Our terrain laboratory studies how walking machines cross loose ground, and it needs a test robot of its own.
We want a small untethered walking robot with air-worked feet that are soft when they land and stiff when they carry.

1. We need one robot a year, built and repaired by our own workshop. It is a middle-priced machine.
2. It carries its own energy and air supply, and no other payload.
3. It walks at 60 mm/s or more on dry sand, gravel and wood chips, indoors, on level beds and on side slopes of up to 5 degrees.
4. It can stop at any point of its gait, with power on, without tipping.
5. Each foot is stiff within 0.7 s of landing.
6. Each foot lifts at least 30 mm at mid-step. The belly clears the ground by at least 80 mm.
7. It weighs 3 kg at most and stands inside our transport crate, 600 x 600 x 400 mm.
8. It runs for 0.4 hours on a charge at a mean draw of 60 W. Our chargers serve 11.1 V three-cell lithium packs.
9. The battery can be changed without tools.
10. One switch on the robot cuts all drives and the air supply.
11. Commands reach it by 2.4 GHz radio.
12. Nothing breaks when the whole weight lands on one foot, or when a foot is caught while the drives push.
13. A worn foot skin can be replaced without taking the leg apart.

The workshop has a lathe, a mill, a sheet-metal brake, welding, a laser cutter, plastic printers, a wood shop and an electronics bench. Outside firms do casting, moulding, machining, powder printing, plating and circuit boards.

# The design

**What the brief turns into**

The mass budget is 2.3 kg. Servos (18 x 55 g), pumps (6 x 60 g) and battery (222 g) already make 1,572 g, and my tally of all pieces comes nearer 2.6 kg. I size the walking torques on 2.6 kg, or 25.5 N. The structure has three load cases at a foot:

- 25 N upward: about the whole weight on one leg.
- 14 N along the body: a stalled swing joint, 1.66 N·m / 0.122 m.
- 12 N across the body: a stalled knee, 1.66 N·m / 0.14 m.

**Legs, feet and air: the three large choices**

| Question | Chosen | Rejected, and why |
|---|---|---|
| Number of legs | Six, walking on alternating tripods | Four: with one foot up in a square stance, the centre of mass lies on the edge of the support triangle, so a stop in mid-step needs a body sway first |
| Foot | Latex bag of ground coffee, jammed by vacuum | Rubber pad: never changes stiffness. Air bladder: stiffens, but pushes back to its own shape and loses the ground's |
| Air | One small pump for each foot | One pump for three feet: at an estimated 0.5 s a foot, three take 1.5 s, which is the whole stance |

The tripod's feet lie 165 mm to one side of the centre line and 188 mm to the other. With the feet 52 mm from mid-stance, the centre of mass, taken at the body's middle, is still about 40 mm inside the triangle.

**Three hinges a leg, one servo type**

Each leg has swing, lift and knee joints, with 52 mm from swing to lift and 66 mm from lift to knee. All 18 joints use the same bought servo, so there is one spare to stock. On 11.1 V it stalls at 1.8 x 11.1/12 = 1.66 N·m. I take a third of that, 0.555 N·m, as lasting.

A middle foot carries 165/353 of the weight, or 11.9 N. At its standing reach the lift joint would need about 0.8 N·m at the stride's ends, so in the gait the middle feet walk 34 mm further in. That passes by only 6%, against a lasting torque that is my estimate: a servo must first hold 0.52 N·m until its heat settles.

| Joint | Worst need on level ground | Lasting |
|---|---|---|
| Middle lift | 11.9 N x 50 mm = 0.60, less about 0.08 for the leg's own weight: 0.52 N·m | 0.555 |
| Corner lift | 10.4 N x 53 mm = 0.55, less about 0.08: 0.47 N·m | 0.555 |
| Middle knee | 11.9 N x 25 mm = 0.30 N·m | 0.555 |
| Swing | Near zero; on a 5 degree slope 2.2 N x 115 mm = 0.25 N·m if one foot takes it all | 0.555 |

The servo's output bearing is plain, so no joint hangs on it alone. A fork holds the horn on one side and runs on a bush and washer at the back of the case. With 25 N at the foot, 25 x 122/45 = 68 N goes into each side.

**A body that clamps its servos**

Two 3 mm plates hold the six swing servos between them, so the cases serve as spacers, helped by four braces. A foot's upward push pulls the bottom plate outward. With the lever taken to the middle of the servo's screws, that is 25 x 149/35 = 106 N. Besides forks and screw holes, that plate therefore has only the battery opening, the lead slots and one tie slot, and the inside corners beside its forks are rounded to R20 and R5. I estimate 7.8 MPa in the acrylic, against about 10 MPa that it bears for long. This is still to be tested.

**Pieces and how they are made**

At one robot a year nothing earns a tool. Even the brackets are only 24 pieces.

| Pieces | Material | Process | What it asks of the shape |
|---|---|---|---|
| Body, belly, carrier and shin plates | Acrylic, 3 mm | Laser | Flat; rounded inside corners. Aluminium of this thickness weighs 2.3 times as much |
| Hinge, angled and end brackets; pump cradles | PA12 | Powder printing | Thick backs, since nylon is soft; pockets for nuts |
| Pivot bushes, braces | Aluminium 6061-T6, anodised | Turning | Round or hexagon bar |
| Pivot washers, board spacers | Acetal | Turning | Plain steps |
| Deck posts, foot pipes | Brass C360 | Turning | Hexagon bar; tube with a barb |
| Ankles, ankle blocks | PLA | Filament printing, drilled | The ankle needs airtight paint, which isn't in the model yet |
| Filters | Felt | Laser | Disc |
| Controller, hub, two pump decks | FR4 | Bought-in boards | Through holes for pumps and sockets |

**Soft, then hard, in half a second**

The foot is 26 mm across at its base and holds 2.5 g of coffee. Four loops of abrasive cord stand in the grains and give them something rough to lock on. A felt disc keeps the coffee out of the air bore.

The pumps stand in threes on two decks, and each deck serves one tripod. A running deck draws its own feet down to -69 kPa, and its exhaust loosens the other three. No solenoid valves are needed. Two small valves make this work:

- An anti-siphon valve on each outlet, shut below 20 kPa, stops an idle pump from leaking air into a jammed foot.
- A 7 kPa duckbill in each crossing tube limits the loose foot's pressure.

**Power through eighteen joints**

One tripod stalled takes 3 x 6.9 = 20.7 A. The lifted legs add 1.2 A and a deck 0.75 A, which makes 23 A. The main leads are 2.5 mm², with a 20 A blade fuse and a 35 A rocker switch in the live one. The fuse passes 23 A for minutes; all 18 servos stalled, 41 A, open it or the pack's 25 A board.

In each leg only the data bus runs through the servos. Ground and plus bow past the plugs, so a 3 A contact carries only its own servo's 2.3 A. Leads pass through windows in the forks, and the air tubes hang in loops with slack for the joints' travel.

**Building and servicing**

Hips, thighs, feet and shins are built as units. The swing servos go between the plates, then each leg is hung joint by joint. Leg plugs, pump decks, tubes and main leads follow. The belly plate with its strapped battery then goes on with four thumb screws, and the pack's plug is joined last.

To change the pack, pull its plug under the tail and undo those screws. It is charged in place through a second plug beside the body. To change a foot skin, cut two cable ties, peel the latex off its sealant and refill the coffee.

**Check against the brief**

| Need | Verdict |
|---|---|
| One a year, own workshop | Met; powder printing, anodising and boards go outside |
| Middle price | Not costed; the parts list must be priced before release |
| Own energy and air | Met |
| 60 mm/s | 104 mm in 1.5 s = 69 mm/s without slip; to be tested on loose ground |
| Side slope of 5 degrees | Open. At 5 degrees I estimate 0.60 N·m peak and 0.50 rms in the uphill middle lift; a stop at the peak is over the lasting 0.555. The middle feet must walk further in, then be tested |
| Stop without tipping | Met on level ground, about 40 mm margin; about 35 mm on the 5 degree slope, with the mass at hip height |
| Stiff in 0.7 s | Estimated 0.5 s; to be tested |
| 30 mm lift | Met, 35 mm |
| 80 mm belly clearance | Met, about 94 mm under the thumb screws |
| 3 kg | Met: 2.3 kg budget, about 2.6 kg by tally |
| Crate | Met: about 440 x 540 x 320 mm over the tubes |
| 0.4 h at 60 W, 11.1 V | On rated capacity 2.7 Ah x 11.1 V / 60 W = 0.5 h, but 0.40 h with a fifth left in the pack. That leaves nothing for ageing: a run-down test must show it, or the pack must grow |
| Battery without tools | Met |
| One switch | Met |
| Radio | Met, 2.4 GHz module |
| One-foot landing, caught foot | Open: one foot's load drives the lift servo past its stall torque (below). To be tested |
| Foot skin | Met |

**What stays open**

- The servos have no brake: the switch also lets the robot sink. They have no seals either, so sand dust will wear them. The laboratory must say whether it may sink, and the servos need dust covers.
- With 25 N on one foot, the lift joint needs 25 x 0.070 = 1.75 N·m, over its 1.66 N·m stall, and gives way. The maker must be asked what the gears bear. The hip bends by an estimated 2.6 degrees.
- Each foot is still soft for the first part of its stance.
- The valve arrangement is unproven until two linked feet have run on the bench, and the ratings of switch, plugs and terminals need checking against data sheets.
- The tube loops can snag; clips to hold them close have still to be drawn.

design.py (build123d, millimetres) builds the pieces and their assembly, and ends with product, the parts list, where each made piece names the folder of its shop programs. Its other words: bodies: what moves as one, the first standing still; joins: how the copies of a body hold; joints: a tree, each at 0 in the pose drawn; flexible: thin and springy; cables: drawn only; order: each copy with the way it comes from, and how far; show: about six seconds of the product at work; tube: a soft hose that may be pinched shut; yearly: how many are made in a year; spec: the ratings, loads, sizes and flows of such a product; drives: what moves each axis; tools: tool points with their payload; balances: it walks, flies, swims or balances. Part 1 of 3:

FILE: design.py
"""Six-legged walker with granular jamming feet and an air system on board."""
import math
from collections import defaultdict

from build123d import *


# ---- Skeleton. A leg's frame has x outward; a side view has x outward, y up and z across the leg.
CORNER_X, CORNER_Y, MIDDLE_Y = 120, 60, 100
REACH = 26                                  # hinge bracket, from its axis to its back
HIP = 2 * REACH
KNEE_X, KNEE_DROP = 64.5, 14.5              # the knee along and under the lift servo: a thigh of 66
SHIN_SERVO = -35                            # the knee servo's slope when the ankle is upright
THIGH_POSE, SHIN_POSE = 37, -5
SWING_LIMIT, LIFT_LIMIT, KNEE_RANGE = 45, 90, (-50, 100)       # each joint's own; the controller keeps a folded leg off the belly and its leads
# name: hip x, hip y, heading, swing as it stands, side of the lift and knee horns (1: left)
LEGS = {
    "rear right": (-CORNER_X, -CORNER_Y, -135, 14, 1),
    "middle right": (0, -MIDDLE_Y, -90, 0, 1),
    "front right": (CORNER_X, -CORNER_Y, -45, -14, 1),
    "rear left": (-CORNER_X, CORNER_Y, 135, -24, -1),
    "middle left": (0, MIDDLE_Y, 90, 0, -1),
    "front left": (CORNER_X, CORNER_Y, 45, 24, -1),
}

# ---- Fasteners: ISO 4762 head, height and key; ISO 4032 flats and height
CAP = {2: (3.8, 2, 1.5), 3: (5.5, 3, 2.5)}
NUT = {2: (4, 1.6), 3: (5.5, 2.4)}
PITCH = {2: 0.4, 3: 0.5}
BUTTON, LOCK_NUT_H = (5.7, 1.65, 2), 4      # ISO 7380 M3; ISO 10511 M3
M2_HOLE, M3_HOLE, M3_FREE = 2.4, 3.2, 3.4   # M3_FREE: in the laser-cut hole patterns
M2_CLOSE = 2.2                              # ISO 273 fine
TAPPING, TAPPING_HEAD, TAPPING_PILOT = (2.9, 13), (5.5, 2.4), 2.4
LEAD_IN = 0.4

# ---- Servo, to the Dynamixel AX mounting pattern: horn on +z, case along +x
SERVO_NOSE, SERVO_END, SERVO_FOOT = 11.5, 34.5, 38.5
SERVO_W, CORE_W, FLANGE, RAIL_T, RAIL_START = 32, 24.6, 16, 4.5, 3
CROWN, CROWN_W, CROWN_END = 19, 20, 32.5
ROW, ROW_X, FOOT_X, FOOT_Y = 13.5, (6.5, 14.5, 22.5, 30.5), 36, 8
FOOT_HOLES = [(FOOT_X, s * FOOT_Y) for s in (1, -1)]
POCKETS = {90: [(x, ROW) for x in ROW_X], -90: [(x, -ROW) for x in ROW_X], 0: FOOT_HOLES}       # the flange's holes, by the way that their nut pockets open
FLANGE_T, POCKET_H = 2, 1.8                 # an M2 nut is a push fit in each pocket
CASE_SEAM, SEAM_W, HEEL_BEVEL, CROWN_BEVEL = 11, 0.3, 2.5, 0.8
BODY_HOLES = [(x, s * ROW) for x in ROW_X[1::2] for s in (1, -1)] + FOOT_HOLES
SHIN_HOLES = [(ROW_X[3], s * ROW) for s in (1, -1)] + FOOT_HOLES
HORN_D, HORN_FACE, HORN_T, HORN_CIRCLE, SHAFT_D, SHAFT_END = 22, 21, 4.7, 16, 6, 8
HORN_HOLES = [(HORN_CIRCLE / 2 * c, HORN_CIRCLE / 2 * s) for c, s in ((1, 0), (0, 1), (-1, 0), (0, -1))]
PIVOT_DEPTH = 6
PORT_X, PORT_Y, PORT_DEPTH = 16.5, 4.8, 5.5
VOLTS = 11.1
STALL, SERVO_SPEED = 1.8 * VOLTS / 12, 97 * 6 * VOLTS / 12      # N m and degrees a second, on the pack's voltage
LASTING = STALL / 3                         # an estimate: the servo is sold by its stall torque
STALL_AMPS = 2.3                            # one servo, on a full pack
LEG_AMPS, LIFTED_AMPS = 3 * STALL_AMPS, 0.4         # a leg with all three stalled, and a leg in the air

# ---- Plug and socket, Molex SPOX 5264 and 5267; screw terminal, 5 mm pitch
PLUG, SOCKET, PIN_PITCH, SOCKET_FLOOR = (8.9, 3.9, 7), (9.9, 4.9, 5.9), 2.5, 1
TERMINAL, TERMINAL_PITCH, TERMINAL_MOUTH = (10.2, 7.6, 10), 5, 3.5
SOCKET_DRILL, TERMINAL_DRILL, PIN_TAIL = 0.85, 1.6, 3
PLUG_GRIP = 0.08                            # plugs hold by their contacts and friction locks; drawn as a light press

# ---- A leg's supply, JST VH B3P-VH and VHR-3N; the main terminal, Phoenix MKDS 3/2-5.08
LEG_SOCKET, LEG_PLUG_H, LEG_PITCH, LEG_DRILL = (11.8, 6.8, 3.2), 13.3, 3.96, 1.7
LEG_POST, LEG_LOCK, LEG_BACK, LEG_LATCH = (1.1, 10.9), (9.4, 1.7, 9.4), 2, (4, 1)        # LEG_BACK: from the posts to the lock's wall
MAIN_TERMINAL, MAIN_PITCH, MAIN_MOUTH, MAIN_DRILL = (10.2, 11.2, 18), 5.08, 5, 1.3

WALL, BRACKET_W, BORE, BACK_BORE = 3, 24, 9, 8.3
HIP_BACK = 6
SPAN = HORN_FACE + WALL
WINDOW, WINDOW_R = (5, 10), 17              # a plug passes through it
PEAK_X, KNEE_WINDOW = 57.5, 135
EAR_START, FORK_PLAY = 33, 0.1
END_BACK, KNEE_BACK, KNEE_ROOT = 4, 5, 3
THIGH_SEAM = SERVO_FOOT + END_BACK
CORNER_HOLES = [(a * FOOT_Y, b * ROW) for a in (1, -1) for b in (1, -1)]       # in a bracket's back; the thigh's screws stand here, close to the arms
THIGH_HEAD_SEAT = THIGH_SEAM + KNEE_BACK / 2
KNEE_RELIEF = (3, 4)                        # a bevel on the back, for the folded knee servo and the air tube
TIE_HOLE, TIE_HOLE_AT = 2, 7.5              # beside the knee fork's window
HORN_SEAT, SEAT_ANGLE, SEAT_PLAY = (2.4, 1.4), 100, 0.05     # the crescent that centres the horn: wide and high
PEG, PEG_AT = (4, 3.4, 2), 8                # tapered pegs between two backs: root, tip and length
NUT_SINK, NUT_GRIP, HEAD_SINK_D = 2.4, 0.05, 4.4            # pockets for nuts and heads in the backs
WASHER_D, WASHER_T, END_PLAY = 12, 1.8, 0.2
COLLAR_D, WASHER_BORE, JOURNAL = BORE + 0.08, 6, 5.9        # the washer's collar is pressed into the arm, and runs on the bush
BUSH_STEP, BUSH_STEP_D = 1.5, 9
JOURNAL_L = WASHER_T + WALL + 2 * END_PLAY

# ---- Shin, in its side view from the knee
SHEET = 3
ANKLE_X, ANKLE_SCREW, BRACE = 23, -103, (49, -43)
SHIN_EDGE = [(19, -45), (17.5, -118), (27.5, -119), (55, -44)]
SHIN_EAR, SHIN_SHOULDER, FINGER_W = 27.5, 41, 17
SHIN_WINDOWS = [[(27.5, -40), (44.5, -40), (39, -23)], [(27, -49), (26, -89), (30, -89), (44, -49)]]
NOTCH_PLAY = 0.4
TAB_H, TAB_STEP, TAB_PLAY = 6, 6.5, 0.3
BLOCK_T, BLOCK_UP, BLOCK_DOWN = 5.6, 12, 19
NUT_SEAT, T_SLOT = 4, 10.5

# ---- Foot, from the underside of the ankle
FOOT_D, BASE_H, BASE_ROUND, STEM_D, STEM_H, STEM_SLOT = 26, 14, 4, 14, 15, 6
SEAT_H = BASE_H + STEM_H - STEM_SLOT
FOOT_Z = ANKLE_SCREW - BLOCK_DOWN - SEAT_H
DOME_H, DOME_R, DOME_WAIST = 13, 15.5, 4.3          # the half sphere, spread by the robot's weight
LATEX = 0.5
CORD_D, CORD_R, CORD_LEG, CORDS, CORD_STEP = 0.76, 8.5, 5.5, 4, 0.8
CORD_HOLE, CORD_DEPTH = 0.9, 6
FILTER_D, FILTER_T, AIR_BORE, PIPE_SEAT = 8, 1.5, 2, 10
TIE_T, TIE_BITE, NARROW_TIE, WIDE_TIE = 1, 0.1, (2.5, 8.5), (4.8, 3.2)     # a tie's width and height; drawn tight, it squeezes the latex by a fifth
TIE_RIBS = (16, 75, 0.3)                            # on the wide tie: how many, over what angle, and their grooves' width
TUBE_D = 3.5                                        # PVC tube 3.5 x 2
PIPE_D, PIPE_BORE, BLOCK_BORE = 3, 3.1, 3.2         # the foot's pipe, its glued seat in the ankle and its way through the block
PIPE_L = PIPE_SEAT + BLOCK_DOWN + BLOCK_UP          # up to its barb


def turned(x, y, angle):
    a = math.radians(angle)
    return x * math.cos(a) - y * math.sin(a), x * math.sin(a) + y * math.cos(a)


def sole(thigh, shin):
    """How far out from the lift axis, and how far above it, the sole lies at these slopes of thigh and shin."""
    knee, waist = turned(KNEE_X, -KNEE_DROP, thigh), turned(ANKLE_X, FOOT_Z - DOME_WAIST, shin)
    return knee[0] + waist[0], knee[1] + waist[1] - math.hypot((DOME_H - DOME_WAIST) * math.cos(math.radians(shin)), DOME_R * math.sin(math.radians(shin)))


# ---- Body; heights from the plane of the hips
HIP_Z = -sole(THIGH_POSE, SHIN_POSE)[1]
BODY_L, BODY_W, FINGER_START, FLARE = 216, 84, 10.5, (32, 62)
FLARE_R, ROOT_R = 20, 5                             # the plates' inside corners: beside the middle forks, and at the corner forks
TOP = FLANGE + SHEET
SPACER_X, SPACER_Y, SPACER_AF, SPACER_L, TAP_DEPTH = 79, 36, 5.5, 2 * FLANGE, 9
BELLY_GAP, BELLY_L, BELLY_W, SLEEVE_D = 12, 168, 82, 6.5
STUD_L, STANDOFF_DEPTH = 8, 7                       # the belly spacers' threads
BELLY = -TOP - BELLY_GAP
BATTERY, STRAP_X, STRAP_W, STRAP_T = (137, 17, 44), -34, 20, 1.2       # the pack's thickness
PACK_SEAMS = (19, 25, 31)                           # creases in its sleeve
PACK_GUARD, PIGTAIL = (6, 12, 40), 12               # the pack's protection board, and the length of its own leads
PACK_REAR, PACK_LEAD_Z = -BATTERY[0] / 2 - PACK_GUARD[0], BELLY + BELLY_GAP / 2
THUMB_SCREW, THUMB_FLUTES = (7, 4, 8), 18           # head across and high, and length; its knurl
RELIEF_X, SMALL_TIE, TIE_SLOT, RIM_W = 44, 2.5, (7, 3), 9       # a tie holds the main leads to the bottom plate's rim
LEAD_SLOT, LEAD_SLOT_X = (6, 11), 46
HAND_HOLE, HAND_HOLE_AT = (48, 14), (42, 26)        # the fingers hold the belly plate by these
DECK_SLOT, DECK_SLOT_Y, GRID = (26, 7), 31, 8
SWITCH_X, SWITCH_CUT, SWITCH_PLAY = 91, (19, 34), 0.2           # the heavy-duty rocker switch's cut-out
SWITCH_BEZEL, SWITCH_DEPTH, SWITCH_CLIP = (22, 38, 2), 17, (8, 1, 0.5)      # its clips: wide, thick and their barb
BLADE, BLADE_Y = (6.3, 0.8, 9), 6                   # its two tabs
POWER_WINDOW, POWER_WINDOW_X = (13, 19), -98        # for the leads to the hub
BOARD_T, BOARD_GAP = 1.6, 3
DECK_X, DECK, POST_X, POST_Y, POST_AF, POST_L = 64, (58, 74), 24.5, 32, 5, 32
POST_SEAM = (4.6, 0.6)
DECK_Z = TOP + POST_L
CARRIER, CONTROLLER, CONTROLLER_HOLE = (70, 76), (61, 61), 26.5
HUB, HUB_HOLE = (48, 52), (20, 22)
QUARTERS = [(1, 1), (-1, 1), (-1, -1), (1, -1)]
SPACERS = [(a * SPACER_X, b * SPACER_Y) for a, b in QUARTERS]
DECK_HOLES = [(a * POST_X, b * POST_Y) for a, b in QUARTERS]
CONTROLLER_HOLES = [(a * CONTROLLER_HOLE, b * CONTROLLER_HOLE) for a, b in QUARTERS]
HUB_HOLES = [(a * HUB_HOLE[0], b * HUB_HOLE[1]) for a, b in QUARTERS]

# ---- Pumps and hoses
MOTOR_D, MOTOR_L, MOTOR_TAG, TAG_DRILL = 24.4, 32, 9, 2.2
TAG, MOTOR_BOSS, BOSS_HOLE = (2, 0.4, 4.5), (6.4, 1.7), 7       # solder tags and rear bearing of a 370 motor
HEAD_D, HOUSING_L, GASKET_T, COVER_L, INTAKE_Z = 27, 20, 1, 5.5, 39
GASKET_SQUEEZE = 0.25                               # the diaphragm's rim, between housing and cover
PUMP_L = MOTOR_L + HOUSING_L + GASKET_T + COVER_L
CUP_R, CUP_D, CUP_H, PUMP_WALL = 6.5, 9, 7, 1.5
CLUSTER_R, PUMP_TIE = 15.7, (3.6, 29)
LEDGE_T, LEDGE_BORE, CORE_R, BOND = 1, 21.4, 9, 0.05            # the pumps' cradle
CRADLE_PEG, CRADLE_PEG_D, CRADLE_PEG_HOLE = (-7, 0), 2.2, 2.5
HOSE_D, HOSE_BORE, NOZZLE_D, NOZZLE_L, COLLAR_L = 6, 3, 3.6, 7, 3      # the hose is stretched by a fifth
DISC_D, DISC_T, BARB_D, BARB_L, Y_FORK, Y_ARM, Y_ANGLE = 10, 2, 2.4, 5, 7, 7, 120
BARB_LIP, BARB_CONE, FINE_BORE = 0.2, 2.5, 1.4
VALVE_T, VALVE_RIM, TEE_L, STUB_D, STUB_L = 4, (12, 1.2), 4, 2, 4
DIAPHRAGM, VALVE_ROOM, VALVE_SEAT, DUCT = (7, 0.5), (6.4, 2), (2.2, 0.2), 0.8      # inside the anti-siphon valve; the seat is drawn into the diaphragm
BILL, BILL_BORE, BILL_LIPS = (3, 5), 1.8, 0.6       # the duckbill on the tee's stub
# straight start, bend radius, bend, straight end
HOSES = {"Short hose": (28, 0, 0, 0), "Leaning hose": (8, 45, 16, 8), "Bowed hose": (8, 20, 42, 8),
         "Long hose": (40, 0, 0, 0), "Drooping hose": (8, 45, 28, 10), "Hanging hose": (8, 30, 85, 9)}

# ---- What stands on the boards: x, y and turn from each board's middle
REAR_CLUSTER, FRONT_CLUSTER = (-1, 3, -90), (-2, 9, 0)


def cluster(x, y, first, intakes):
    return [(x + turned(CLUSTER_R, 0, first + 120 * k)[0], y + turned(CLUSTER_R, 0, first + 120 * k)[1], turn) for k, turn in enumerate(intakes)]


# "poles": the nets on each terminal's two pins. The copper and the red and black wires both follow them.
REAR_DECK = {"cradles": [REAR_CLUSTER], "pumps": cluster(*REAR_CLUSTER, (-100, 0, 180)), "sockets": [(14, -30, 0)], "terminals": [(-24, -18, -90)], "poles": [("VBAT", "GND")],
             "transistors": [(22, -20, 0)], "diodes": [(-14, -29, 0)]}
FRONT_DECK = {"cradles": [FRONT_CLUSTER], "pumps": cluster(*FRONT_CLUSTER, (0, 172, 180)), "sockets": [(-25.5, -13, 90)], "terminals": [(24, -11, 90)], "poles": [("VBAT", "GND")],
              "transistors": [(-23, 9, 0)], "regulators": [(10, -11, 90)]}
# The hub's terminals: to the controller, to the front deck, to the rear deck; last in "poles" is the main one, from the switch
HUB_PARTS = {"leg sockets": [(-7, -20, 180), (7, -20, 180), (-7, 20, 0), (7, 20, 0)], "sockets": [(9, 0, 90)],
             "terminals": [(19, -11, 90), (19, 11, 90), (-19, 12, -90)], "main terminals": [(-17, 0, -90)], "poles": [("GND", "FEED"), ("FRONT", "GND"), ("REAR", "GND"), ("VBAT", "GND")]}
CONTROLLER_PARTS = {"leg sockets": [(-16, -13, -90), (-16, 11, -90)], "sockets": [(-25, 5, 90), (25, -15, 90), (25, 1, 90)], "terminals": [(-25.5, -12, -90)], "poles": [("VBAT", "GND")]}
MODULE, MODULE_AT = (35.6, 17.8), (3, -27)
MODULE_PINS = [(s * (6.5 - k) * 2.54, s * 7.62) for s in (1, -1) for k in range(14)]       # Teensy footprint, 2.54 mm pitch
TO220_PINS, TO220_DRILL = [(k * 2.54, 0) for k in (-1, 0, 1)], 1.1
RADIO, RADIO_AT = (24.4, 27.6), (6, 13)
RADIO_PINS = [(-11, 9 - 2 * k) for k in range(10)] + [(11, 2 * k - 9) for k in range(10)]      # XBee footprint, 2 mm pitch
MODULE_DRILL, RADIO_DRILL = 1, 0.8
WIRE_D, POWER_D, FEED_D, DECK_FEED_D = 1.4, 4, 3, 1.8      # over the insulation of 0.5 (thin wall), 2.5, 1.5 and 0.5 mm2
BYPASS = (3, 5.5)                                   # the bow of a supply wire from plug to plug of a servo: aside and high
BATTERY_PLUG, CONTACT_X, FUSE_HOLDER, SPLICE = (16, 8, 11), 3.6, (18, 8, 16), (15, 14)

UP, DOWN = (Align.CENTER, Align.CENTER, Align.MIN), (Align.CENTER, Align.CENTER, Align.MAX)
FROM_CORNER, FROM_LEFT = (Align.MIN, Align.MIN), (Align.MIN, Align.CENTER)


# ======== Fasteners
def make_screw(d, length):
    head, high, key = CAP[d]
    with BuildPart() as screw:
        Cylinder(head / 2, high, align=UP)
        Cylinder(d / 2, length, align=DOWN)
        ends = screw.edges().filter_by(GeomType.CIRCLE).sort_by(Axis.Z)
        chamfer([ends[0], ends[-1]], d / 10)
        with BuildSketch(Plane.XY.offset(high)):
            RegularPolygon(key / 2, 6, major_radius=False)
        extrude(amount=-0.55 * high, mode=Mode.SUBTRACT)
    return screw.part


def make_nut(d):
    flats, high = NUT[d]
    with BuildPart() as nut:
        with BuildSketch():
            RegularPolygon(flats / 2, 6, major_radius=False)
            Circle(d / 2, mode=Mode.SUBTRACT)
        extrude(amount=high)
    return nut.part


def make_button_screw(length):
    head, high, key = BUTTON
    with BuildPart() as screw:
        with BuildSketch(Plane.XZ):
            with BuildLine():
                Polyline((key / 2 + 0.2, high), (0, high), (0, -length), (3 / 2 - 0.3, -length), (3 / 2, 0.3 - length), (3 / 2, 0), (head / 2, 0), (head / 2, 0.25))
                RadiusArc((key / 2 + 0.2, high), (head / 2, 0.25), 3.2)
            make_face()
        revolve(axis=Axis.Z)
        with BuildSketch(Plane.XY.offset(high)):
            RegularPolygon(key / 2, 6, major_radius=False)
        extrude(amount=-1, mode=Mode.SUBTRACT)
    return screw.part


def make_tapping_screw():
    (d, length), (head, high) = TAPPING, TAPPING_HEAD
    with BuildPart() as screw:
        Cylinder(head / 2, high, align=UP)
        fillet(screw.edges().sort_by(Axis.Z)[-1], 1)
        Cylinder(d / 2, length - 0.8 * d, align=DOWN)
        with Locations((0, 0, -length)):
            Cone(0.3, d / 2, 0.8 * d, align=UP)
        with BuildSketch(Plane.XY.offset(high)):
            Rectangle(3, 0.7)
            Rectangle(0.7, 3)
        extrude(amount=-1.3, mode=Mode.SUBTRACT)
    return screw.part


def make_thumb_screw():
    head, high, length = THUMB_SCREW
    with BuildPart() as screw:
        Cylinder(head / 2, high, align=UP)
        Cylinder(3 / 2, length, align=DOWN)
        ends = screw.edges().filter_by(GeomType.CIRCLE).sort_by(Axis.Z)
        chamfer([ends[0], ends[-1]], 0.3)
        with PolarLocations(head / 2, THUMB_FLUTES):
            Box(0.4, 0.4, high, rotation=(0, 0, 45), align=UP, mode=Mode.SUBTRACT)
    return screw.part


def make_lock_nut():
    with BuildPart() as nut:
        add(make_nut(3))
        Cylinder(2.6, LOCK_NUT_H, align=UP)
        fillet(nut.edges().sort_by(Axis.Z)[-1], 0.5)
        Hole(3 / 2)
    return nut.part


def hex_post(flats, length):
    """Hexagon bar, tapped M3 at both ends."""
    with BuildPart() as post:
        with BuildSketch():
            RegularPolygon(flats / 2, 6, major_radius=False)
        extrude(amount=length)
        for end in (Plane.XY.offset(length), Plane(origin=(0, 0, 0), z_dir=(0, 0, -1))):
            with Locations(end):
                Cylinder(2.5 / 2, TAP_DEPTH + 2, align=DOWN, mode=Mode.SUBTRACT)
                CounterSinkHole(3 / 2, 3.4 / 2, depth=TAP_DEPTH, counter_sink_angle=90)
    return post.part


def make_brace():
    """Between the shin plates, and between the body plates."""
    return hex_post(SPACER_AF, SPACER_L)


def make_deck_post():
    with BuildPart() as post:
        add(hex_post(POST_AF, POST_L))
        with BuildSketch(Plane.XY.offset(POST_L / 2)):
            Circle(POST_AF)
            Circle(POST_SEAM[0] / 2, mode=Mode.SUBTRACT)
        extrude(amount=POST_SEAM[1] / 2, both=True, mode=Mode.SUBTRACT)
    return post.part


def make_belly_spacer():
    """A male-female stand-off. It holds the bottom plate to a brace, and stays there when the belly plate comes off."""
    with BuildPart() as standoff:
        with BuildSketch():
            RegularPolygon(SPACER_AF / 2, 6, major_radius=False)
        extrude(amount=BELLY_GAP)
        Cylinder(3 / 2, BELLY_GAP + STUD_L, align=UP)
        chamfer(standoff.edges().sort_by(Axis.Z)[-1], 0.3)
        Cylinder(3 / 2, STANDOFF_DEPTH, align=UP, mode=Mode.SUBTRACT)
    return standoff.part


def make_board_spacer():
    with BuildPart() as ring:
        Cylinder(SLEEVE_D / 2, BOARD_GAP, align=UP)
        Hole(M3_HOLE / 2)
    return ring.part


# ======== Servo and its leads' plugs
def plug_outline(grip=0):
    with BuildSketch() as outline:
        Rectangle(PLUG[0] + grip, PLUG[1])
        with Locations((0, PLUG[1] / 2)):
            Rectangle(1.5, 1)       # key
    return outline.sketch


def make_servo_case():
    """Motor, 254:1 spur train, potentiometer and driver are inside."""
    with BuildPart() as case:
        with BuildSketch() as core:
            with Locations((-SERVO_NOSE, 0)):
                Rectangle(SERVO_NOSE + SERVO_END, CORE_W, align=FROM_LEFT)
            chamfer(core.vertices().group_by(Axis.X)[0], 4.5)
            chamfer(core.vertices().group_by(Axis.X)[-1], HEEL_BEVEL)
        extrude(amount=FLANGE, both=True)
        with BuildSketch(Plane.XY.offset(CASE_SEAM), Plane.XY.offset(-CASE_SEAM)):      # seams between the case's three shells
            add(core.sketch)
            offset(core.sketch, -SEAM_W, mode=Mode.SUBTRACT)
        extrude(amount=SEAM_W / 2, both=True, mode=Mode.SUBTRACT)
        with BuildSketch(Plane.XY.offset(FLANGE - RAIL_T), Plane.XY.offset(-FLANGE)) as rail:
            with Locations((RAIL_START, 0)):
                Rectangle(SERVO_FOOT - RAIL_START, SERVO_W, align=FROM_LEFT)
            chamfer(rail.vertices().group_by(Axis.X)[-1], 4)
            with Locations([(x + 4, s * SERVO_W / 2) for x in ROW_X[:3] for s in (1, -1)]):
                Rectangle(2, 5, mode=Mode.SUBTRACT)
            with Locations((SERVO_FOOT, 0)):
                Rectangle(5, 9, mode=Mode.SUBTRACT)
        extrude(amount=RAIL_T)
        with BuildSketch() as crown:
            with Locations((-CROWN_W / 2, 0)):
                Rectangle(CROWN_END + CROWN_W / 2, CROWN_W, align=FROM_LEFT)
            chamfer(crown.vertices().group_by(Axis.X)[0], 4)
            chamfer(crown.vertices().group_by(Axis.X)[-1], 1)
        extrude(amount=CROWN, both=True)
        faces = case.faces().filter_by(Plane.XY).sort_by(Axis.Z)
        chamfer(faces[0].edges() + faces[-1].edges(), CROWN_BEVEL)
        with Locations((0, 0, FLANGE)):
            Cylinder(HORN_D / 2 + 1, CROWN, align=UP, mode=Mode.SUBTRACT)
            Hole(SHAFT_D / 2 + 0.05, FLANGE - SHAFT_END + 0.2)
        for x, z, wide in ((23, CROWN, 16), (26, -CROWN, 10)):            # label recesses
            with Locations((x, 0, z)):
                Box(8, wide, 0.6, mode=Mode.SUBTRACT)
        with Locations([(CROWN_END - 9.5, s * 7.5, -CROWN) for s in (1, -1)]):      # a small hole on each side of the rear label
            Cylinder(0.9, 4, mode=Mode.SUBTRACT)
        with Locations((CROWN_END - 1.3, 0, -CROWN)):                     # the status lamp's window
            Box(1.4, 4, 0.8, mode=Mode.SUBTRACT)
        with Locations([(x, s * 7, -CROWN) for x in (-3.5, 8.5) for s in (1, -1)]):     # case screws
            Cylinder(1.6, 2, mode=Mode.SUBTRACT)
        with Locations([(x, y, s * (FLANGE - RAIL_T / 2)) for holes in POCKETS.values() for x, y in holes for s in (1, -1)]):
            Cylinder(M2_CLOSE / 2, RAIL_T, mode=Mode.SUBTRACT)
        with BuildSketch(Plane.XY.offset(FLANGE - FLANGE_T - POCKET_H), Plane.XY.offset(FLANGE_T - FLANGE)):
            with Locations([Pos(x, y) * Rot(0, 0, way) for way, holes in POCKETS.items() for x, y in holes]):
                RegularPolygon(NUT[2][0] / 2, 6, major_radius=False)
                Rectangle(NUT[2][0], NUT[2][0], align=FROM_LEFT)
        extrude(amount=POCKET_H, mode=Mode.SUBTRACT)
        with Locations((0, 0, -CROWN)):
            Cylinder(3 / 2, PIVOT_DEPTH, align=UP, mode=Mode.SUBTRACT)
        for s in (1, -1):
            extrude(servo_port(s) * plug_outline(), amount=PORT_DEPTH, mode=Mode.SUBTRACT)
    return case.part


def servo_port(s):
    return Pos(PORT_X, s * PORT_Y, PORT_DEPTH - CROWN) * Rot(180, 0, 0) * Rot(0, 0, 90)


def make_servo_horn():
    with BuildPart() as horn:
        with Locations((0, 0, HORN_FACE)):
            Cylinder(HORN_D / 2, HORN_T, align=DOWN)
            chamfer(horn.edges().sort_by(Axis.Z)[-1], LEAD_IN)
            with Locations(HORN_HOLES):
                Hole(2 / 2)
            Cylinder(SHAFT_D / 2, HORN_FACE - SHAFT_END, align=DOWN)
        with BuildSketch(Plane.XY.offset(HORN_FACE)):                     # the horn's own screw
            Circle(3.5)
            Circle(2.7, mode=Mode.SUBTRACT)
            Rectangle(3, 0.7)
            Rectangle(0.7, 3)
        extrude(amount=-1.5, mode=Mode.SUBTRACT)
        with Locations([(0, s * HORN_D / 2, HORN_FACE) for s in (1, -1)]):        # index marks
            Box(0.6, 0.8, HORN_T, align=DOWN, mode=Mode.SUBTRACT)
    return horn.part


def make_plug():
    with BuildPart() as plug:
        extrude(plug_outline(PLUG_GRIP), amount=PLUG[2])
        with Locations([(k * PIN_PITCH, 0, PLUG[2]) for k in (-1, 0, 1)]):
            Hole(WIRE_D / 2 + 0.1, 3)
    return plug.part


SOCKET_PINS = [(k * PIN_PITCH, 0) for k in (-1, 0, 1)]
TERMINAL_PINS = [(s * TERMINAL_PITCH / 2, 0) for s in (-1, 1)]
LEG_PINS = [(k * LEG_PITCH, 0) for k in (-1, 0, 1)]
MAIN_PINS = [(s * MAIN_PITCH / 2, 0) for s in (-1, 1)]
MOTOR_TAGS = [(0, s * MOTOR_TAG) for s in (-1, 1)]


def make_socket():
    with BuildPart() as socket:
        Box(*SOCKET, align=UP)
        extrude(Pos(0, 0, SOCKET_FLOOR) * plug_outline(), amount=PLUG[2], mode=Mode.SUBTRACT)
        with Locations(SOCKET_PINS):
            Cylinder(0.35, PIN_TAIL, align=DOWN)
    return socket.part


def make_leg_socket():
    """Three square posts on a base, and behind them the wall that keys the plug and takes its latch."""
    with BuildPart() as socket:
        with Locations((0, LEG_BACK)):
            Box(*LEG_SOCKET, align=(Align.CENTER, Align.MAX, Align.MIN))
            Box(*LEG_LOCK, align=(Align.CENTER, Align.MIN, Align.MIN))
        with Locations([(x, y, -PIN_TAIL) for x, y in LEG_PINS]):
            Box(LEG_POST[0], LEG_POST[0], PIN_TAIL + LEG_POST[1], align=UP)
    return socket.part


def make_leg_plug():
    """It stands on its socket's base."""
    (wide, thick), over = LEG_LATCH, LEG_LOCK[1] + 0.1
    with BuildPart() as plug:
        with Locations((0, LEG_BACK)):
            Box(*LEG_SOCKET[:2], LEG_PLUG_H, align=(Align.CENTER, Align.MAX, Align.MIN))
        with Locations((0, LEG_BACK, LEG_LOCK[2] - LEG_SOCKET[2] + thick)):
            Box(wide, over, thick, align=(Align.CENTER, Align.MIN, Align.MIN))
        with Locations((0, LEG_BACK + over, LEG_PLUG_H / 2)):
            Box(wide, thick, 0.75 * LEG_PLUG_H, align=(Align.CENTER, Align.MIN, Align.CENTER))
        with Locations(LEG_PINS):
            Box(LEG_POST[0] - PLUG_GRIP, LEG_POST[0], LEG_POST[1] - LEG_SOCKET[2] + 1, align=UP, mode=Mode.SUBTRACT)
            with Locations((0, 0, LEG_PLUG_H)):
                Hole(WIRE_D / 2 + 0.4, 3)
    return plug.part


def screw_terminal(size, leads, pin_d, mouth):
    """Its mouths face -y."""
    with BuildPart() as terminal:
        Box(*size, align=UP)
        chamfer(terminal.edges().filter_by(Axis.X).group_by(Axis.Z)[-1], size[1] / 5)
        with Locations(leads):
            Cylinder(pin_d / 2, PIN_TAIL, align=DOWN)
            with Locations((0, 0, size[2])):
                Hole(1.7, 1.5)
            with Locations((0, -size[1] / 2, mouth)):
                Box(4.2, size[1] + 0.4, 4.2, mode=Mode.SUBTRACT)
    return terminal.part


def make_terminal():
    return screw_terminal(TERMINAL, TERMINAL_PINS, TERMINAL_DRILL - 0.2, TERMINAL_MOUTH)


def make_main_terminal():
    return screw_terminal(MAIN_TERMINAL, MAIN_PINS, MAIN_DRILL - 0.2, MAIN_MOUTH)


# ======== Brackets
def fork(outline, axis, inward):
    """Two like arms that take a horn or a pivot washer on the axis. The horn slides in until it nests in a crescent, which lies toward inward."""
    with BuildPart() as arms:
        extrude(Pos(0, 0, HORN_FACE) * outline, amount=WALL)
        with Locations((*axis, SPAN)):
            Hole(BORE / 2)
        chamfer([e for e in arms.edges().filter_by(GeomType.CIRCLE) if e.radius < BORE or e.center().Z < SPAN - 1], LEAD_IN)
        with BuildSketch(Plane.XY.offset(HORN_FACE)):
            with Locations(Pos(*axis) * Rot(0, 0, inward)):
                Circle(HORN_D / 2 + HORN_SEAT[0])
                Circle(HORN_D / 2 + SEAT_PLAY, mode=Mode.SUBTRACT)
                Polygon((0, 0), turned(2 * HORN_D, 0, -SEAT_ANGLE / 2), turned(2 * HORN_D, 0, SEAT_ANGLE / 2), align=None, mode=Mode.INTERSECT)
        extrude(amount=-HORN_SEAT[1])
        with BuildSketch():
            with Locations(axis):
                with Locations(HORN_HOLES):
                    Circle(M2_CLOSE / 2)
                with PolarLocations(HORN_CIRCLE / 2, 4, 45):
                    Circle(1)
        extrude(amount=SPAN, mode=Mode.SUBTRACT)
        mirror(about=Plane.XY)
    return arms.part


def lead_window(axis, inward):
    with BuildSketch() as window:
        with Locations(axis):
            with PolarLocations(WINDOW_R, 1, inward):
                RectangleRounded(*WINDOW, 0.8)
    return window.sketch


def web(x, half, thick, holes, bore=0):
    """A bracket's back, from x on."""
    with BuildPart() as back:
        with BuildSketch(Plane.YZ.offset(x)):
            Rectangle(BRACKET_W, 2 * half)
            if bore:
                Circle(bore / 2, mode=Mode.SUBTRACT)
            with Locations(holes):
                Circle(M2_HOLE / 2, mode=Mode.SUBTRACT)
        extrude(amount=thick)
    return back.part


def peg(extra=0):
    """A tapered peg along +z or, with extra depth, its socket. They fit line to line, and the screws draw them home."""
    root, tip, length = PEG
    with BuildPart() as cone:
        Cone(root / 2, tip / 2, length, align=UP)
        if extra:
            Cylinder(tip / 2, length + extra, align=UP)
    return cone.part


def nut_pockets(holes):
    """Each grips an M2 nut that is pushed in."""
    with BuildSketch() as pockets:
        with Locations(holes):
            RegularPolygon((NUT[2][0] - NUT_GRIP) / 2, 6, major_radius=False)
    return pockets.sketch


def arm_outline(axis, upper, lower, *between):
    """Round about the axis, and straight from there to the corners upper and lower."""
    def touch(corner, way):
        x, y = corner[0] - axis[0], corner[1] - axis[1]
        return Vector(axis) + turned(HORN_D / 2, 0, math.degrees(math.atan2(y, x) + way * math.acos(HORN_D / 2 / math.hypot(x, y))))
    with BuildSketch() as outline:
        with BuildLine():
            start, end = touch(upper, 1), touch(lower, -1)
            Polyline(start, upper, *between, lower, end)
            TangentArc(end, start, tangent=end - lower)
        make_face()
    face = outline.sketch.face()
    return face if face.normal_at().Z > 0 else -face


def make_hinge_bracket():
    """Two of them meet crosswise, back to back: each one's peg finds the other's socket, and its two screws the other's two nuts."""
    inside = REACH - HIP_BACK
    with BuildPart() as bracket:
        back = [(REACH, BRACKET_W / 2), (REACH, -BRACKET_W / 2)]
        add(fork(arm_outline((0, 0), (inside, BRACKET_W / 2), (inside, -BRACKET_W / 2), *back), (0, 0), 0))
        add(web(inside, SPAN, HIP_BACK, HORN_HOLES + CORNER_HOLES))
        fillet([e for e in bracket.edges().filter_by(Axis.Y) if abs(e.center().X - inside) < 0.01 and abs(abs(e.center().Z) - HORN_FACE) < 0.01], 1)
        extrude(lead_window((0, 0), 0), amount=SPAN, both=True, mode=Mode.SUBTRACT)
        with BuildSketch(Plane.YZ.offset(inside)):
            add(nut_pockets(HORN_HOLES[::2]))
            with Locations(HORN_HOLES[1::2]):
                Circle(HEAD_SINK_D / 2)
        extrude(amount=NUT_SINK, mode=Mode.SUBTRACT)
        with Locations((REACH, PEG_AT, PEG_AT)):
            add(peg(), rotation=(0, 90, 0))
        with Locations((REACH, -PEG_AT, -PEG_AT)):
            add(peg(0.5), rotation=(0, -90, 0), mode=Mode.SUBTRACT)
    return bracket.part


THIGH_PEGS = [(THIGH_SEAM, *hole) for hole in HORN_HOLES[::2]]


def make_angled_bracket():
    """In the thigh's side view, from the lift axis."""
    knee, half, inside = (KNEE_X, -KNEE_DROP), BRACKET_W / 2, THIGH_SEAM + KNEE_BACK
    heel = (inside - KNEE_RELIEF[0], -half)
    with BuildPart() as bracket:
        add(fork(arm_outline(knee, heel, (PEAK_X, half), (THIGH_SEAM, -half), (THIGH_SEAM, half)), knee, KNEE_WINDOW))
        fillet([e for e in bracket.edges().filter_by(Axis.Z) if abs(e.center().X - PEAK_X) < 0.01 and abs(e.center().Y - half) < 0.01], 2)
        add(web(THIGH_SEAM, SPAN, KNEE_BACK, CORNER_HOLES, BACK_BORE))
        with BuildSketch(Plane.XZ):         # the roots' fillets
            with Locations((inside, 0)):
                Rectangle(KNEE_ROOT, 2 * HORN_FACE, align=FROM_LEFT)
                RectangleRounded(4 * KNEE_ROOT, 2 * HORN_FACE, KNEE_ROOT, align=FROM_LEFT, mode=Mode.SUBTRACT)
        extrude(amount=half, both=True)
        with BuildSketch():
            Polygon(heel, (inside, -half), (inside, KNEE_RELIEF[1] - half), align=None)
        extrude(amount=FLANGE + 1, both=True, mode=Mode.SUBTRACT)
        with BuildSketch():
            add(lead_window(knee, KNEE_WINDOW))
            with Locations(Vector(knee) + turned(WINDOW_R, -TIE_HOLE_AT, KNEE_WINDOW)):
                Circle(TIE_HOLE / 2)
        extrude(amount=SPAN, both=True, mode=Mode.SUBTRACT)
        with BuildSketch(Plane.YZ.offset(THIGH_HEAD_SEAT)):
            with Locations(CORNER_HOLES):
                Circle(HEAD_SINK_D / 2)
        extrude(amount=KNEE_BACK, mode=Mode.SUBTRACT)
        with Locations(THIGH_PEGS):
            add(peg(0.5), rotation=(0, 90, 0), mode=Mode.SUBTRACT)
    return bracket.part


def make_end_bracket():
    """Closes the foot of the lift servo."""
    with BuildPart() as bracket:
        with BuildSketch(Plane.XY.offset(FLANGE + FORK_PLAY)) as ear:
            with Locations((EAR_START, 0)):
                Rectangle(THIGH_SEAM - EAR_START, BRACKET_W, align=FROM_LEFT)
            fillet(ear.vertices().group_by(Axis.X)[0], 2.5)
            with Locations(FOOT_HOLES):
                Circle(M2_HOLE / 2, mode=Mode.SUBTRACT)
        extrude(amount=WALL - FORK_PLAY)
        chamfer(bracket.edges().filter_by(Axis.Y).group_by(Axis.X)[0].sort_by(Axis.Z)[0], LEAD_IN)
        mirror(about=Plane.XY)
        add(web(SERVO_FOOT, FLANGE + WALL, END_BACK, CORNER_HOLES, BACK_BORE))
        extrude(Plane.YZ.offset(SERVO_FOOT) * nut_pockets(CORNER_HOLES), amount=NUT_SINK, mode=Mode.SUBTRACT)
        with Locations(THIGH_PEGS):
            add(peg(), rotation=(0, 90, 0))
    return bracket.part


def make_pivot_bush():
    """The journal stands on z = 0; the screw draws it onto the servo's back."""
    with BuildPart() as bush:
        Cylinder(JOURNAL / 2, JOURNAL_L, align=UP)
        chamfer(bush.edges().sort_by(Axis.Z)[0], LEAD_IN)
        with Locations((0, 0, JOURNAL_L)):
            Cylinder(WASHER_D / 2, BUSH_STEP, align=UP)
            Cylinder(BUSH_STEP_D / 2, 2 * BUSH_STEP, align=UP)
        Hole(M3_HOLE / 2)
    return bush.part


def make_pivot_washer():
    """Its collar, from z = 0, is pressed into the fork from inside before the fork goes over its servo."""
    with BuildPart() as washer:
        Cylinder(COLLAR_D / 2, WALL, align=UP)
        with Locations((0, 0, WALL)):
            Cylinder(WASHER_D / 2, WASHER_T, align=UP)
        ends = washer.edges().sort_by(Axis.Z)
        chamfer([ends[0], ends[-1]], LEAD_IN)
        Hole(WASHER_BORE / 2)
    return washer.part


# ======== Shin and foot
def crown_notch():
    """Room for the servo's raised face in a plate that lies on its flange."""
    with BuildSketch() as notch:
        RectangleRounded(2 * (CROWN_END + NOTCH_PLAY), CROWN_W + 2 * NOTCH_PLAY, 1)
    return notch.sketch


def make_shin_plate():
    servo = lambda x, y: turned(x, y, SHIN_SERVO)
    with BuildPart() as plate:
        with BuildSketch() as outline:
            Polygon(servo(SHIN_EAR, FINGER_W), servo(SHIN_EAR, -FINGER_W), *SHIN_EDGE, servo(SHIN_SHOULDER, FINGER_W), align=None)
            fillet(outline.vertices(), 2)
            for corners in SHIN_WINDOWS:
                window = Polygon(*corners, align=None, mode=Mode.PRIVATE)
                add(window.face().fillet_2d(0.8, window.vertices()), mode=Mode.SUBTRACT)
            add(crown_notch(), rotation=SHIN_SERVO, mode=Mode.SUBTRACT)
            with Locations([servo(*hole) for hole in SHIN_HOLES]):
                Circle(M2_HOLE / 2, mode=Mode.SUBTRACT)
            with Locations(BRACE):
                Circle(M3_FREE / 2, mode=Mode.SUBTRACT)
            with Locations((ANKLE_X, ANKLE_SCREW)):
                Circle(M3_HOLE / 2, mode=Mode.SUBTRACT)
            with Locations([(ANKLE_X, ANKLE_SCREW + s * TAB_STEP) for s in (1, -1)]):
                Rectangle(BLOCK_T + TAB_PLAY, TAB_H + TAB_PLAY, mode=Mode.SUBTRACT)
        extrude(amount=SHEET)
    return plate.part


def make_ankle_block():
    """x across the shin and y up, from its screws."""
    with BuildPart() as block:
        with BuildSketch() as outline:
            with Locations((0, (BLOCK_UP - BLOCK_DOWN) / 2)):
                Rectangle(2 * FLANGE, BLOCK_UP + BLOCK_DOWN)
            with Locations((0, TAB_STEP), (0, -TAB_STEP)):
                Rectangle(2 * (FLANGE + SHEET), TAB_H)
            chamfer([v for v in outline.vertices() if abs(v.X) > FLANGE + 1], LEAD_IN)
            with Locations((FLANGE, 0), (-FLANGE, 0)):
                Rectangle(2 * T_SLOT, M3_HOLE, mode=Mode.SUBTRACT)
            with Locations([(s * (FLANGE - NUT_SEAT - (NUT[3][1] + TAB_PLAY) / 2), 0) for s in (1, -1)]):
                Rectangle(NUT[3][1] + TAB_PLAY, NUT[3][0] + TAB_PLAY, mode=Mode.SUBTRACT)
        extrude(amount=BLOCK_T / 2, both=True)
        Cylinder(BLOCK_BORE / 2, 3 * BLOCK_DOWN, rotation=(90, 0, 0), mode=Mode.SUBTRACT)
    return block.part


CORD_HOLES = [turned(CORD_R, 0, 180 / CORDS * k) for k in range(2 * CORDS)]


def make_ankle():
    with BuildPart() as ankle:
        Cylinder(FOOT_D / 2, BASE_H, align=UP)
        fillet(ankle.edges().sort_by(Axis.Z)[-1], BASE_ROUND)
        Cylinder(STEM_D / 2, BASE_H + STEM_H, align=UP)
        ends = ankle.edges().filter_by(GeomType.CIRCLE).sort_by(Axis.Z)
        chamfer([ends[0], ends[-1]], LEAD_IN)
        with Locations((0, 0, SEAT_H)):
            Box(BLOCK_T + TAB_PLAY, 2 * STEM_D, 2 * STEM_SLOT, align=UP, mode=Mode.SUBTRACT)
        chamfer(ankle.edges().filter_by(Axis.Y).group_by(Axis.Z)[-1], LEAD_IN)
        with BuildSketch(Plane.XZ):     # filter seat, air bore and pipe seat
            recess, bore, seat = FILTER_D / 2 + 0.1, AIR_BORE / 2, PIPE_BORE / 2
            Polygon((0, 0), (recess, 0), (recess, FILTER_T), (bore, FILTER_T + recess - bore), (bore, SEAT_H - PIPE_SEAT - 0.3), (seat, SEAT_H - PIPE_SEAT),
                    (seat, SEAT_H - 2 * LEAD_IN), (seat + 2 * LEAD_IN, SEAT_H), (0, SEAT_H), align=None)
        revolve(axis=Axis.Z, mode=Mode.SUBTRACT)
        with Locations(CORD_HOLES):
            Cylinder(CORD_HOLE / 2, CORD_DEPTH, align=UP, mode=Mode.SUBTRACT)
    return ankle.part


def make_foot_pipe():
    """Brass tube, sealed into the ankle with epoxy. Its barb stands above the block, inside the leg's tube."""
    with BuildPart() as pipe:
        Cylinder(PIPE_D / 2, PIPE_L, align=UP)
        with Locations((0, 0, PIPE_L)):
            add(spigot(BARB_D, BARB_L))
        Hole(FINE_BORE / 2)
    return pipe.part


def make_filter():
    with BuildPart() as disc:       # keeps the coffee out of the tube
        Cylinder(FILTER_D / 2, FILTER_T, align=UP)
    return disc.part


def cord_loop(d):
    with BuildPart() as loop:
        with BuildLine(Plane.XZ):
            Line((CORD_R, CORD_LEG), (CORD_R, 0))
            ThreePointArc((CORD_R, 0), (0, -CORD_R), (-CORD_R, 0))
            Line((-CORD_R, 0), (-CORD_R, CORD_LEG))
        with BuildSketch(Plane.XY.offset(CORD_LEG)):
            with Locations((CORD_R, 0)):
                Circle(d / 2)
        sweep()
    return loop.part


def make_cord_loop():
    return cord_loop(CORD_D)


CORD_PLACES = [Pos(0, 0, -0.3 - CORD_STEP * k) * Rot(0, 0, 180 / CORDS * k) for k in range(CORDS)]      # each crosses under the last


def foot_section(skin):
    """Half the section of base and dome: inside the latex, or with its skin."""
    with BuildSketch() as section:
        with Locations((0, -skin)):
            Rectangle(FOOT_D / 2 + skin, BASE_H + 2 * skin, align=FROM_CORNER)
        fillet(section.vertices().group_by(Axis.Y)[-1].sort_by(Axis.X)[-1], BASE_ROUND + skin)
        with Locations((0, -DOME_WAIST)):
            Ellipse(DOME_R - LATEX + skin, DOME_H - DOME_WAIST - LATEX + skin)
        split(bisect_by=Plane.YZ)
    return section.sketch


def make_membrane():
    """A latex balloon, trimmed; its rolled rim lies round the stem."""
    with BuildPart() as membrane:
        with BuildSketch(Plane.XZ):
            add(foot_section(LATEX))
            with Locations((STEM_D / 2 + 0.8, BASE_H + 1)):
                Circle(1)
            add(foot_section(0), mode=Mode.SUBTRACT)
            with Locations((0, BASE_H / 2)):
                Rectangle(STEM_D / 2, BASE_H, align=FROM_CORNER, mode=Mode.SUBTRACT)
        revolve(axis=Axis.Z)
    return membrane.part


def make_fill():
    # Loose grains, drawn as the solid that they fill
    with BuildPart() as fill:
        revolve(Plane.XZ * foot_section(0), Axis.Z)
        split(bisect_by=Plane.XY, keep=Keep.BOTTOM)
        with Locations(CORD_PLACES):
            add(cord_loop(CORD_D), mode=Mode.SUBTRACT)
    return fill.part


def cable_tie(inside, width, head_at):
    with BuildPart() as tie:
        with BuildSketch():
            add(offset(inside, TIE_T, mode=Mode.PRIVATE))
            add(inside, mode=Mode.SUBTRACT)
        extrude(amount=width / 2, both=True)
        with Locations((head_at + TIE_T / 2, 0)):
            Box(width / 2 + 2.5, width + 2, width + 1.5, align=(Align.MIN, Align.CENTER, Align.CENTER))
        with Locations((head_at + width / 2 + 2.5, 0)):       # the clipped tail
            Box(2.5, TIE_T, width, align=(Align.MIN, Align.CENTER, Align.CENTER))
    return tie.part


TIE_R = FOOT_D / 2 + LATEX - TIE_BITE


def make_narrow_tie():
    return cable_tie(Circle(TIE_R), NARROW_TIE[0], TIE_R)


def make_wide_tie():
    count, angle, groove = TIE_RIBS
    plain = cable_tie(Circle(TIE_R), WIDE_TIE[0], TIE_R)
    with BuildPart() as tie:
        add(plain)
        with PolarLocations(TIE_R + TIE_T, count, 90 - angle / 3, angle):
            Box(groove, groove, WIDE_TIE[0] - TIE_T, mode=Mode.SUBTRACT)
    return tie.part


# ======== Body
SWING_SERVOS = [Pos(x, y) * Rot(0, 0, heading + 180) for x, y, heading, *_ in LEGS.values()]


def body_outline():
    """What both body plates share: a fork for each swing servo, and the spacers' holes."""
    with BuildSketch() as outline:
        Rectangle(BODY_L, BODY_W)
        Polygon(*[(a * x, b * y) for a, b in QUARTERS for x, y in ((FLARE[0], BODY_W / 2), (FINGER_W, FLARE[1]))[::a * b]], align=None)
        with Locations(SWING_SERVOS):
            with Locations((FINGER_START, 0)):
                RectangleRounded(SERVO_FOOT, 2 * FINGER_W, 2.5, align=FROM_LEFT)
        fillet([v for v in outline.vertices() if abs(v.X) <= FLARE[0] + 0.01 and abs(v.Y) <= FLARE[1] + 0.01], FLARE_R)
        fillet([v for v in outline.vertices() if abs(v.X) > FLARE[0] + FLARE_R and abs(v.Y) <= BODY_W / 2 + 0.01], ROOT_R)
        with Locations(SWING_SERVOS):
            add(crown_notch(), mode=Mode.SUBTRACT)
            with Locations(BODY_HOLES):
                Circle(M2_HOLE / 2, mode=Mode.SUBTRACT)
        with Locations(SPACERS):
            Circle(M3_FREE / 2, mode=Mode.SUBTRACT)
    return outline.sketch


def make_top_plate():
    with BuildPart() as plate:
        with BuildSketch():
            add(body_outline())
            with Locations((DECK_X, 0), (-DECK_X, 0)):
                with Locations(DECK_HOLES):
                    Circle(M3_FREE / 2, mode=Mode.SUBTRACT)
                with Locations((0, DECK_SLOT_Y), (0, -DECK_SLOT_Y)):
                    SlotOverall(*DECK_SLOT, mode=Mode.SUBTRACT)
                with GridLocations(GRID, GRID, 3, 6):
                    Circle(M2_HOLE / 2, mode=Mode.SUBTRACT)
            with Locations(CONTROLLER_HOLES + [(x - DECK_X, y) for x, y in HUB_HOLES]):
                Circle(M3_FREE / 2, mode=Mode.SUBTRACT)
            with Locations((SWITCH_X, 0)):
                RectangleRounded(*SWITCH_CUT, SHEET / 2, mode=Mode.SUBTRACT)
            with Locations((POWER_WINDOW_X, 0)):
                RectangleRounded(*POWER_WINDOW, 3, mode=Mode.SUBTRACT)
        extrude(amount=SHEET)
    return plate.part


def make_bottom_plate():
    """The legs put it in tension, so it stays whole on both sides of the battery."""
    with BuildPart() as plate:
        with BuildSketch():
            add(body_outline())
            with Locations((-PACK_GUARD[0] / 2, 0)):        # the battery stands through it
                RectangleRounded(BATTERY[0] + PACK_GUARD[0] + 2, BATTERY[1] + 2 * STRAP_T + 2, ROOT_R, mode=Mode.SUBTRACT)
            with Locations((RELIEF_X, RIM_W + (TIE_SLOT[1] - BODY_W) / 2)):
                SlotOverall(*TIE_SLOT, mode=Mode.SUBTRACT)
            with Locations(SWING_SERVOS):
                with Locations((LEAD_SLOT_X, 0)):
                    RectangleRounded(*LEAD_SLOT, 2, mode=Mode.SUBTRACT)
        extrude(amount=SHEET)
    return plate.part

def make_belly_plate():
    with BuildPart() as plate:
        with BuildSketch():
            RectangleRounded(BELLY_L, BELLY_W, 5)
            with Locations(SPACERS):
                Circle(M3_FREE / 2, mode=Mode.SUBTRACT)
            with Locations([(a * STRAP_X, b * (BATTERY[1] + SHEET) / 2) for a, b in QUARTERS]):
                RectangleRounded(STRAP_W + 2, SHEET, 0.8, mode=Mode.SUBTRACT)
            with Locations([(a * HAND_HOLE_AT[0], b * HAND_HOLE_AT[1]) for a, b in QUARTERS]):
                RectangleRounded(*HAND_HOLE, 4, mode=Mode.SUBTRACT)
        extrude(amount=SHEET)
    return plate.part


def make_carrier_plate():
    with BuildPart() as plate:
        with BuildSketch():
            RectangleRounded(*CARRIER, 3)
            with Locations(CONTROLLER_HOLES):
                Circle(M3_FREE / 2, mode=Mode.SUBTRACT)
        extrude(amount=SHEET)
    return plate.part


def make_battery():
    with BuildPart() as pack:
        Box(*BATTERY, align=UP)
        fillet(pack.edges(), 2)
        with Locations([(0, s * BATTERY[1] / 2, z) for z in PACK_SEAMS for s in (1, -1)]):
            Box(BATTERY[0], 2 * SEAM_W, 2 * SEAM_W, mode=Mode.SUBTRACT)
        with Locations((-BATTERY[0] / 2, 0, BATTERY[2] / 2)):
            Box(*PACK_GUARD, align=(Align.MAX, Align.CENTER, Align.CENTER))
    return pack.part


def make_battery_strap():
    """Round the battery and through the belly plate."""
    with BuildPart() as strap:
        with BuildSketch(Plane.YZ):
            with Locations((0, (BATTERY[2] - SHEET) / 2)):
                RectangleRounded(BATTERY[1] + 2 * STRAP_T, BATTERY[2] + SHEET + 2 * STRAP_T, STRAP_T)
                Rectangle(BATTERY[1], BATTERY[2] + SHEET, mode=Mode.SUBTRACT)
        extrude(amount=STRAP_W / 2, both=True)
    return strap.part


def make_relief_tie():
    """Round two leads and the plate's rim; x is up."""
    return cable_tie(Rectangle(SHEET + POWER_D, RIM_W), SMALL_TIE, (SHEET + POWER_D) / 2)


def make_switch():
    """The panel's face is z = 0. A clip at each end springs out under the top plate."""
    wide, long = (size - SWITCH_PLAY for size in SWITCH_CUT)
    clip_w, clip_t, barb = SWITCH_CLIP
    end, rocker = long / 2, long / 2 - 3
    with BuildPart() as switch:
        with BuildSketch():
            RectangleRounded(*SWITCH_BEZEL[:2], 2)
        extrude(amount=SWITCH_BEZEL[2])
        with BuildSketch():
            RectangleRounded(wide, long, SHEET / 2)
        extrude(amount=-SWITCH_DEPTH)
        with Locations((0, end), (0, -end)):
            Box(clip_w + 2, 4 * clip_t, SWITCH_DEPTH - 3, align=DOWN, mode=Mode.SUBTRACT)
        with BuildSketch(Plane.YZ):
            Polygon((end - clip_t, -SHEET), (end - clip_t, 3 - SWITCH_DEPTH), (end, 3 - SWITCH_DEPTH), (end + SWITCH_PLAY / 2 + barb, -SHEET), align=None)
            mirror(about=Plane.YZ)
        extrude(amount=clip_w / 2, both=True)
        with Locations([(0, s * BLADE_Y, -SWITCH_DEPTH) for s in (1, -1)]):
            Box(*BLADE, align=DOWN)
        with BuildSketch(Plane.YZ):
            Polygon((-rocker, 2), (rocker, 2), (rocker, 7), (0, 3.5), (-rocker, 3.5), align=None)
        extrude(amount=wide / 2 - 2, both=True)
    return switch.part


def connector_half(spigot):
    """Half of the keyed battery connector: it mates at z = 0, and its leads leave upward."""
    with BuildPart() as half:
        with BuildSketch() as outline:
            Rectangle(*BATTERY_PLUG[:2])
            chamfer(outline.vertices().group_by(Axis.X)[-1], 2.5)
        extrude(amount=BATTERY_PLUG[2] - 3)
        with Locations([(-1, s * BATTERY_PLUG[1] / 2, z) for z in (3, 4.5, 6) for s in (1, -1)]):      # grip ribs
            Box(BATTERY_PLUG[0] / 2, 2 * SEAM_W, 2 * SEAM_W, mode=Mode.SUBTRACT)
        with Locations((CONTACT_X, 0), (-CONTACT_X, 0)):
            Cylinder(3, BATTERY_PLUG[2], align=UP)
        extrude(offset(outline.sketch, PLUG_GRIP / 2 * spigot - 1), amount=-6 if spigot else 6, mode=Mode.ADD if spigot else Mode.SUBTRACT)
    return half.part


def make_battery_plug():
    return connector_half(True)


def make_battery_socket():
    return connector_half(False)


def make_fuse_holder():
    with BuildPart() as holder:
        Box(*FUSE_HOLDER)
        fillet(holder.edges(), 2)
        Cylinder(3, FUSE_HOLDER[0] + 8, rotation=(0, 90, 0))
        with Locations((FUSE_HOLDER[0] / 2, 0, 0), (-FUSE_HOLDER[0] / 2, 0, 0)):       # the leads are crimped in these
            Cylinder(POWER_D / 2 + 0.05, 8, rotation=(0, 90, 0), mode=Mode.SUBTRACT)
        with BuildSketch(Plane.XY.offset(FUSE_HOLDER[2] / 4)):      # the seam of its cap
            Rectangle(*FUSE_HOLDER[:2])
            RectangleRounded(FUSE_HOLDER[0] - 2 * SEAM_W, FUSE_HOLDER[1] - 2 * SEAM_W, 2 - SEAM_W, mode=Mode.SUBTRACT)
        extrude(amount=SEAM_W, mode=Mode.SUBTRACT)
    return holder.part


def make_splice():
    """Tape wound round the splices in the robot's two main leads, where they turn down to the fuse."""
    with BuildPart() as tape:
        Cylinder(SPLICE[1] / 2, SPLICE[0], rotation=(0, 90, 0))
        fillet(tape.edges().filter_by(GeomType.CIRCLE), 4)
        with BuildSketch(Plane.YZ):
            SlotCenterToCenter(POWER_D, POWER_D + 0.4)
        extrude(amount=SPLICE[0], both=True, mode=Mode.SUBTRACT)
    return tape.part


def make_post_wrap():
    """A red cloth band, knotted into a loop and slipped over a deck post; its loose end stands out in a bunch."""
    with BuildPart() as wrap:
        for z, x, wide, deep in ((2, -12, 4, 3), (9, -10, 10, 6), (15, -15, 21, 11), (23, -15, 20, 12), (31, -12, 13, 8), (38, -8, 4, 3)):
            with BuildSketch(Plane.XY.offset(z)):
                with Locations((x, 0)):
                    Ellipse(wide / 2, deep / 2)
        loft()
        with BuildSketch(Plane.XY.offset(3)):
            with Locations((-2, 0)):
                SlotOverall(13, 8.5)
        extrude(amount=POST_L - 6)
        with BuildSketch():
            RegularPolygon(POST_AF / 2, 6, major_radius=False)
        extrude(amount=POST_L, mode=Mode.SUBTRACT)
    return wrap.part


# ======== Boards
def pins(parts, kind, pattern):
    return [(x + turned(*pin, turn)[0], y + turned(*pin, turn)[1]) for x, y, turn in parts.get(kind, []) for pin in pattern]


def board(size, holes, parts, module=((0, 0), [], 0)):
    (x, y), module_pins, module_drill = module
    drilled = [(holes, M3_HOLE), (pins(parts, "sockets", SOCKET_PINS), SOCKET_DRILL), (pins(parts, "terminals", TERMINAL_PINS), TERMINAL_DRILL),
               (pins(parts, "leg sockets", LEG_PINS), LEG_DRILL), (pins(parts, "main terminals", MAIN_PINS), MAIN_DRILL),
               (pins(parts, "transistors", TO220_PINS) + pins(parts, "regulators", TO220_PINS) + pins(parts, "diodes", TO220_PINS[::2]), TO220_DRILL),
               (pins(parts, "pumps", MOTOR_TAGS), TAG_DRILL), (pins(parts, "pumps", [(0, 0)]), BOSS_HOLE), (pins(parts, "cradles", [(0, 0)]), M3_HOLE),
               (pins(parts, "cradles", [CRADLE_PEG]), CRADLE_PEG_HOLE), ([(x + u, y + v) for u, v in module_pins], module_drill)]
    with BuildPart() as bare:
        with BuildSketch():
            Rectangle(*size)
            for places, d in drilled:
                if places:
                    with Locations(places):
                        Circle(d / 2, mode=Mode.SUBTRACT)
        extrude(amount=BOARD_T)
    return bare.part


def make_controller():
    return board(CONTROLLER, CONTROLLER_HOLES, CONTROLLER_PARTS, (RADIO_AT, RADIO_PINS, RADIO_DRILL))


def make_hub():
    return board(HUB, HUB_HOLES, HUB_PARTS)


def make_rear_deck():
    return board(DECK, DECK_HOLES, REAR_DECK)


def make_front_deck():
    return board(DECK, DECK_HOLES, FRONT_DECK, (MODULE_AT, MODULE_PINS, MODULE_DRILL))


def to220(leads):
    """An upright TO-220 package; it faces -y."""
    with BuildPart() as package:
        with BuildSketch(Plane.XZ.offset(-3)):
            with Locations((0, 10.5)):
                Rectangle(10, 15)
            with Locations((0, 15.2)):
                Circle(1.8, mode=Mode.SUBTRACT)
        extrude(amount=1.3)
        with Locations((0, 0.2, 3)):
            Box(10, 3.4, 9, align=UP)
        with Locations(leads):
            Box(1.3, 0.5, 3, align=UP)
            Cylinder(0.45, PIN_TAIL, align=DOWN)
    return package.part


def make_transistor():
    return to220(TO220_PINS)


def make_diode():
    return to220(TO220_PINS[::2])


def make_regulator():
    return to220(TO220_PINS)


def make_pump_controller():
    """Teensy 3.2 on its two pin strips."""
    with BuildPart() as module:
        with Locations([(0, y) for x, y in MODULE_PINS[::14]]):
            Box(MODULE[0], 2.5, 2.5, align=UP)
        with Locations((0, 0, 2.5)):
            Box(*MODULE, 1.6, align=UP)
            with Locations((-2, 0)):
                Box(10, 10, 3, align=UP)
            with Locations((15, 0)):
                Box(5.5, 7.5, 4, align=UP)
            with Locations((-13, 0)):
                Box(3, 4, 3.4, align=UP)
        with Locations([(x, y, -PIN_TAIL) for x, y in MODULE_PINS]):
            Cylinder(0.4, PIN_TAIL + 5.5, align=UP)
    return module.part


def make_radio():
    """XBee on its two socket strips."""
    with BuildPart() as radio:
        with Locations([(x, 0) for x, y in RADIO_PINS[::10]]):
            Box(2.2, 20.4, 6, align=UP)
        with BuildSketch(Plane.XY.offset(6)) as outline:
            with Locations((0, 2)):
                Rectangle(*RADIO)
            chamfer(outline.vertices().group_by(Axis.Y)[-1], 6)
        extrude(amount=1)
        with Locations([(x, y, -PIN_TAIL) for x, y in RADIO_PINS]):
            Cylinder(0.3, PIN_TAIL + 8, align=UP)
    return radio.part


# ======== Air system. The parts of a pump share its frame: the motor stands on z = 0, the intake points along +x.
CUPS = [turned(CUP_R, 0, 60 + 120 * k) for k in range(3)]
CLIPS = PolarLocations(HEAD_D / 2, 3, 60).local_locations
HEAD_Z = MOTOR_L + HOUSING_L
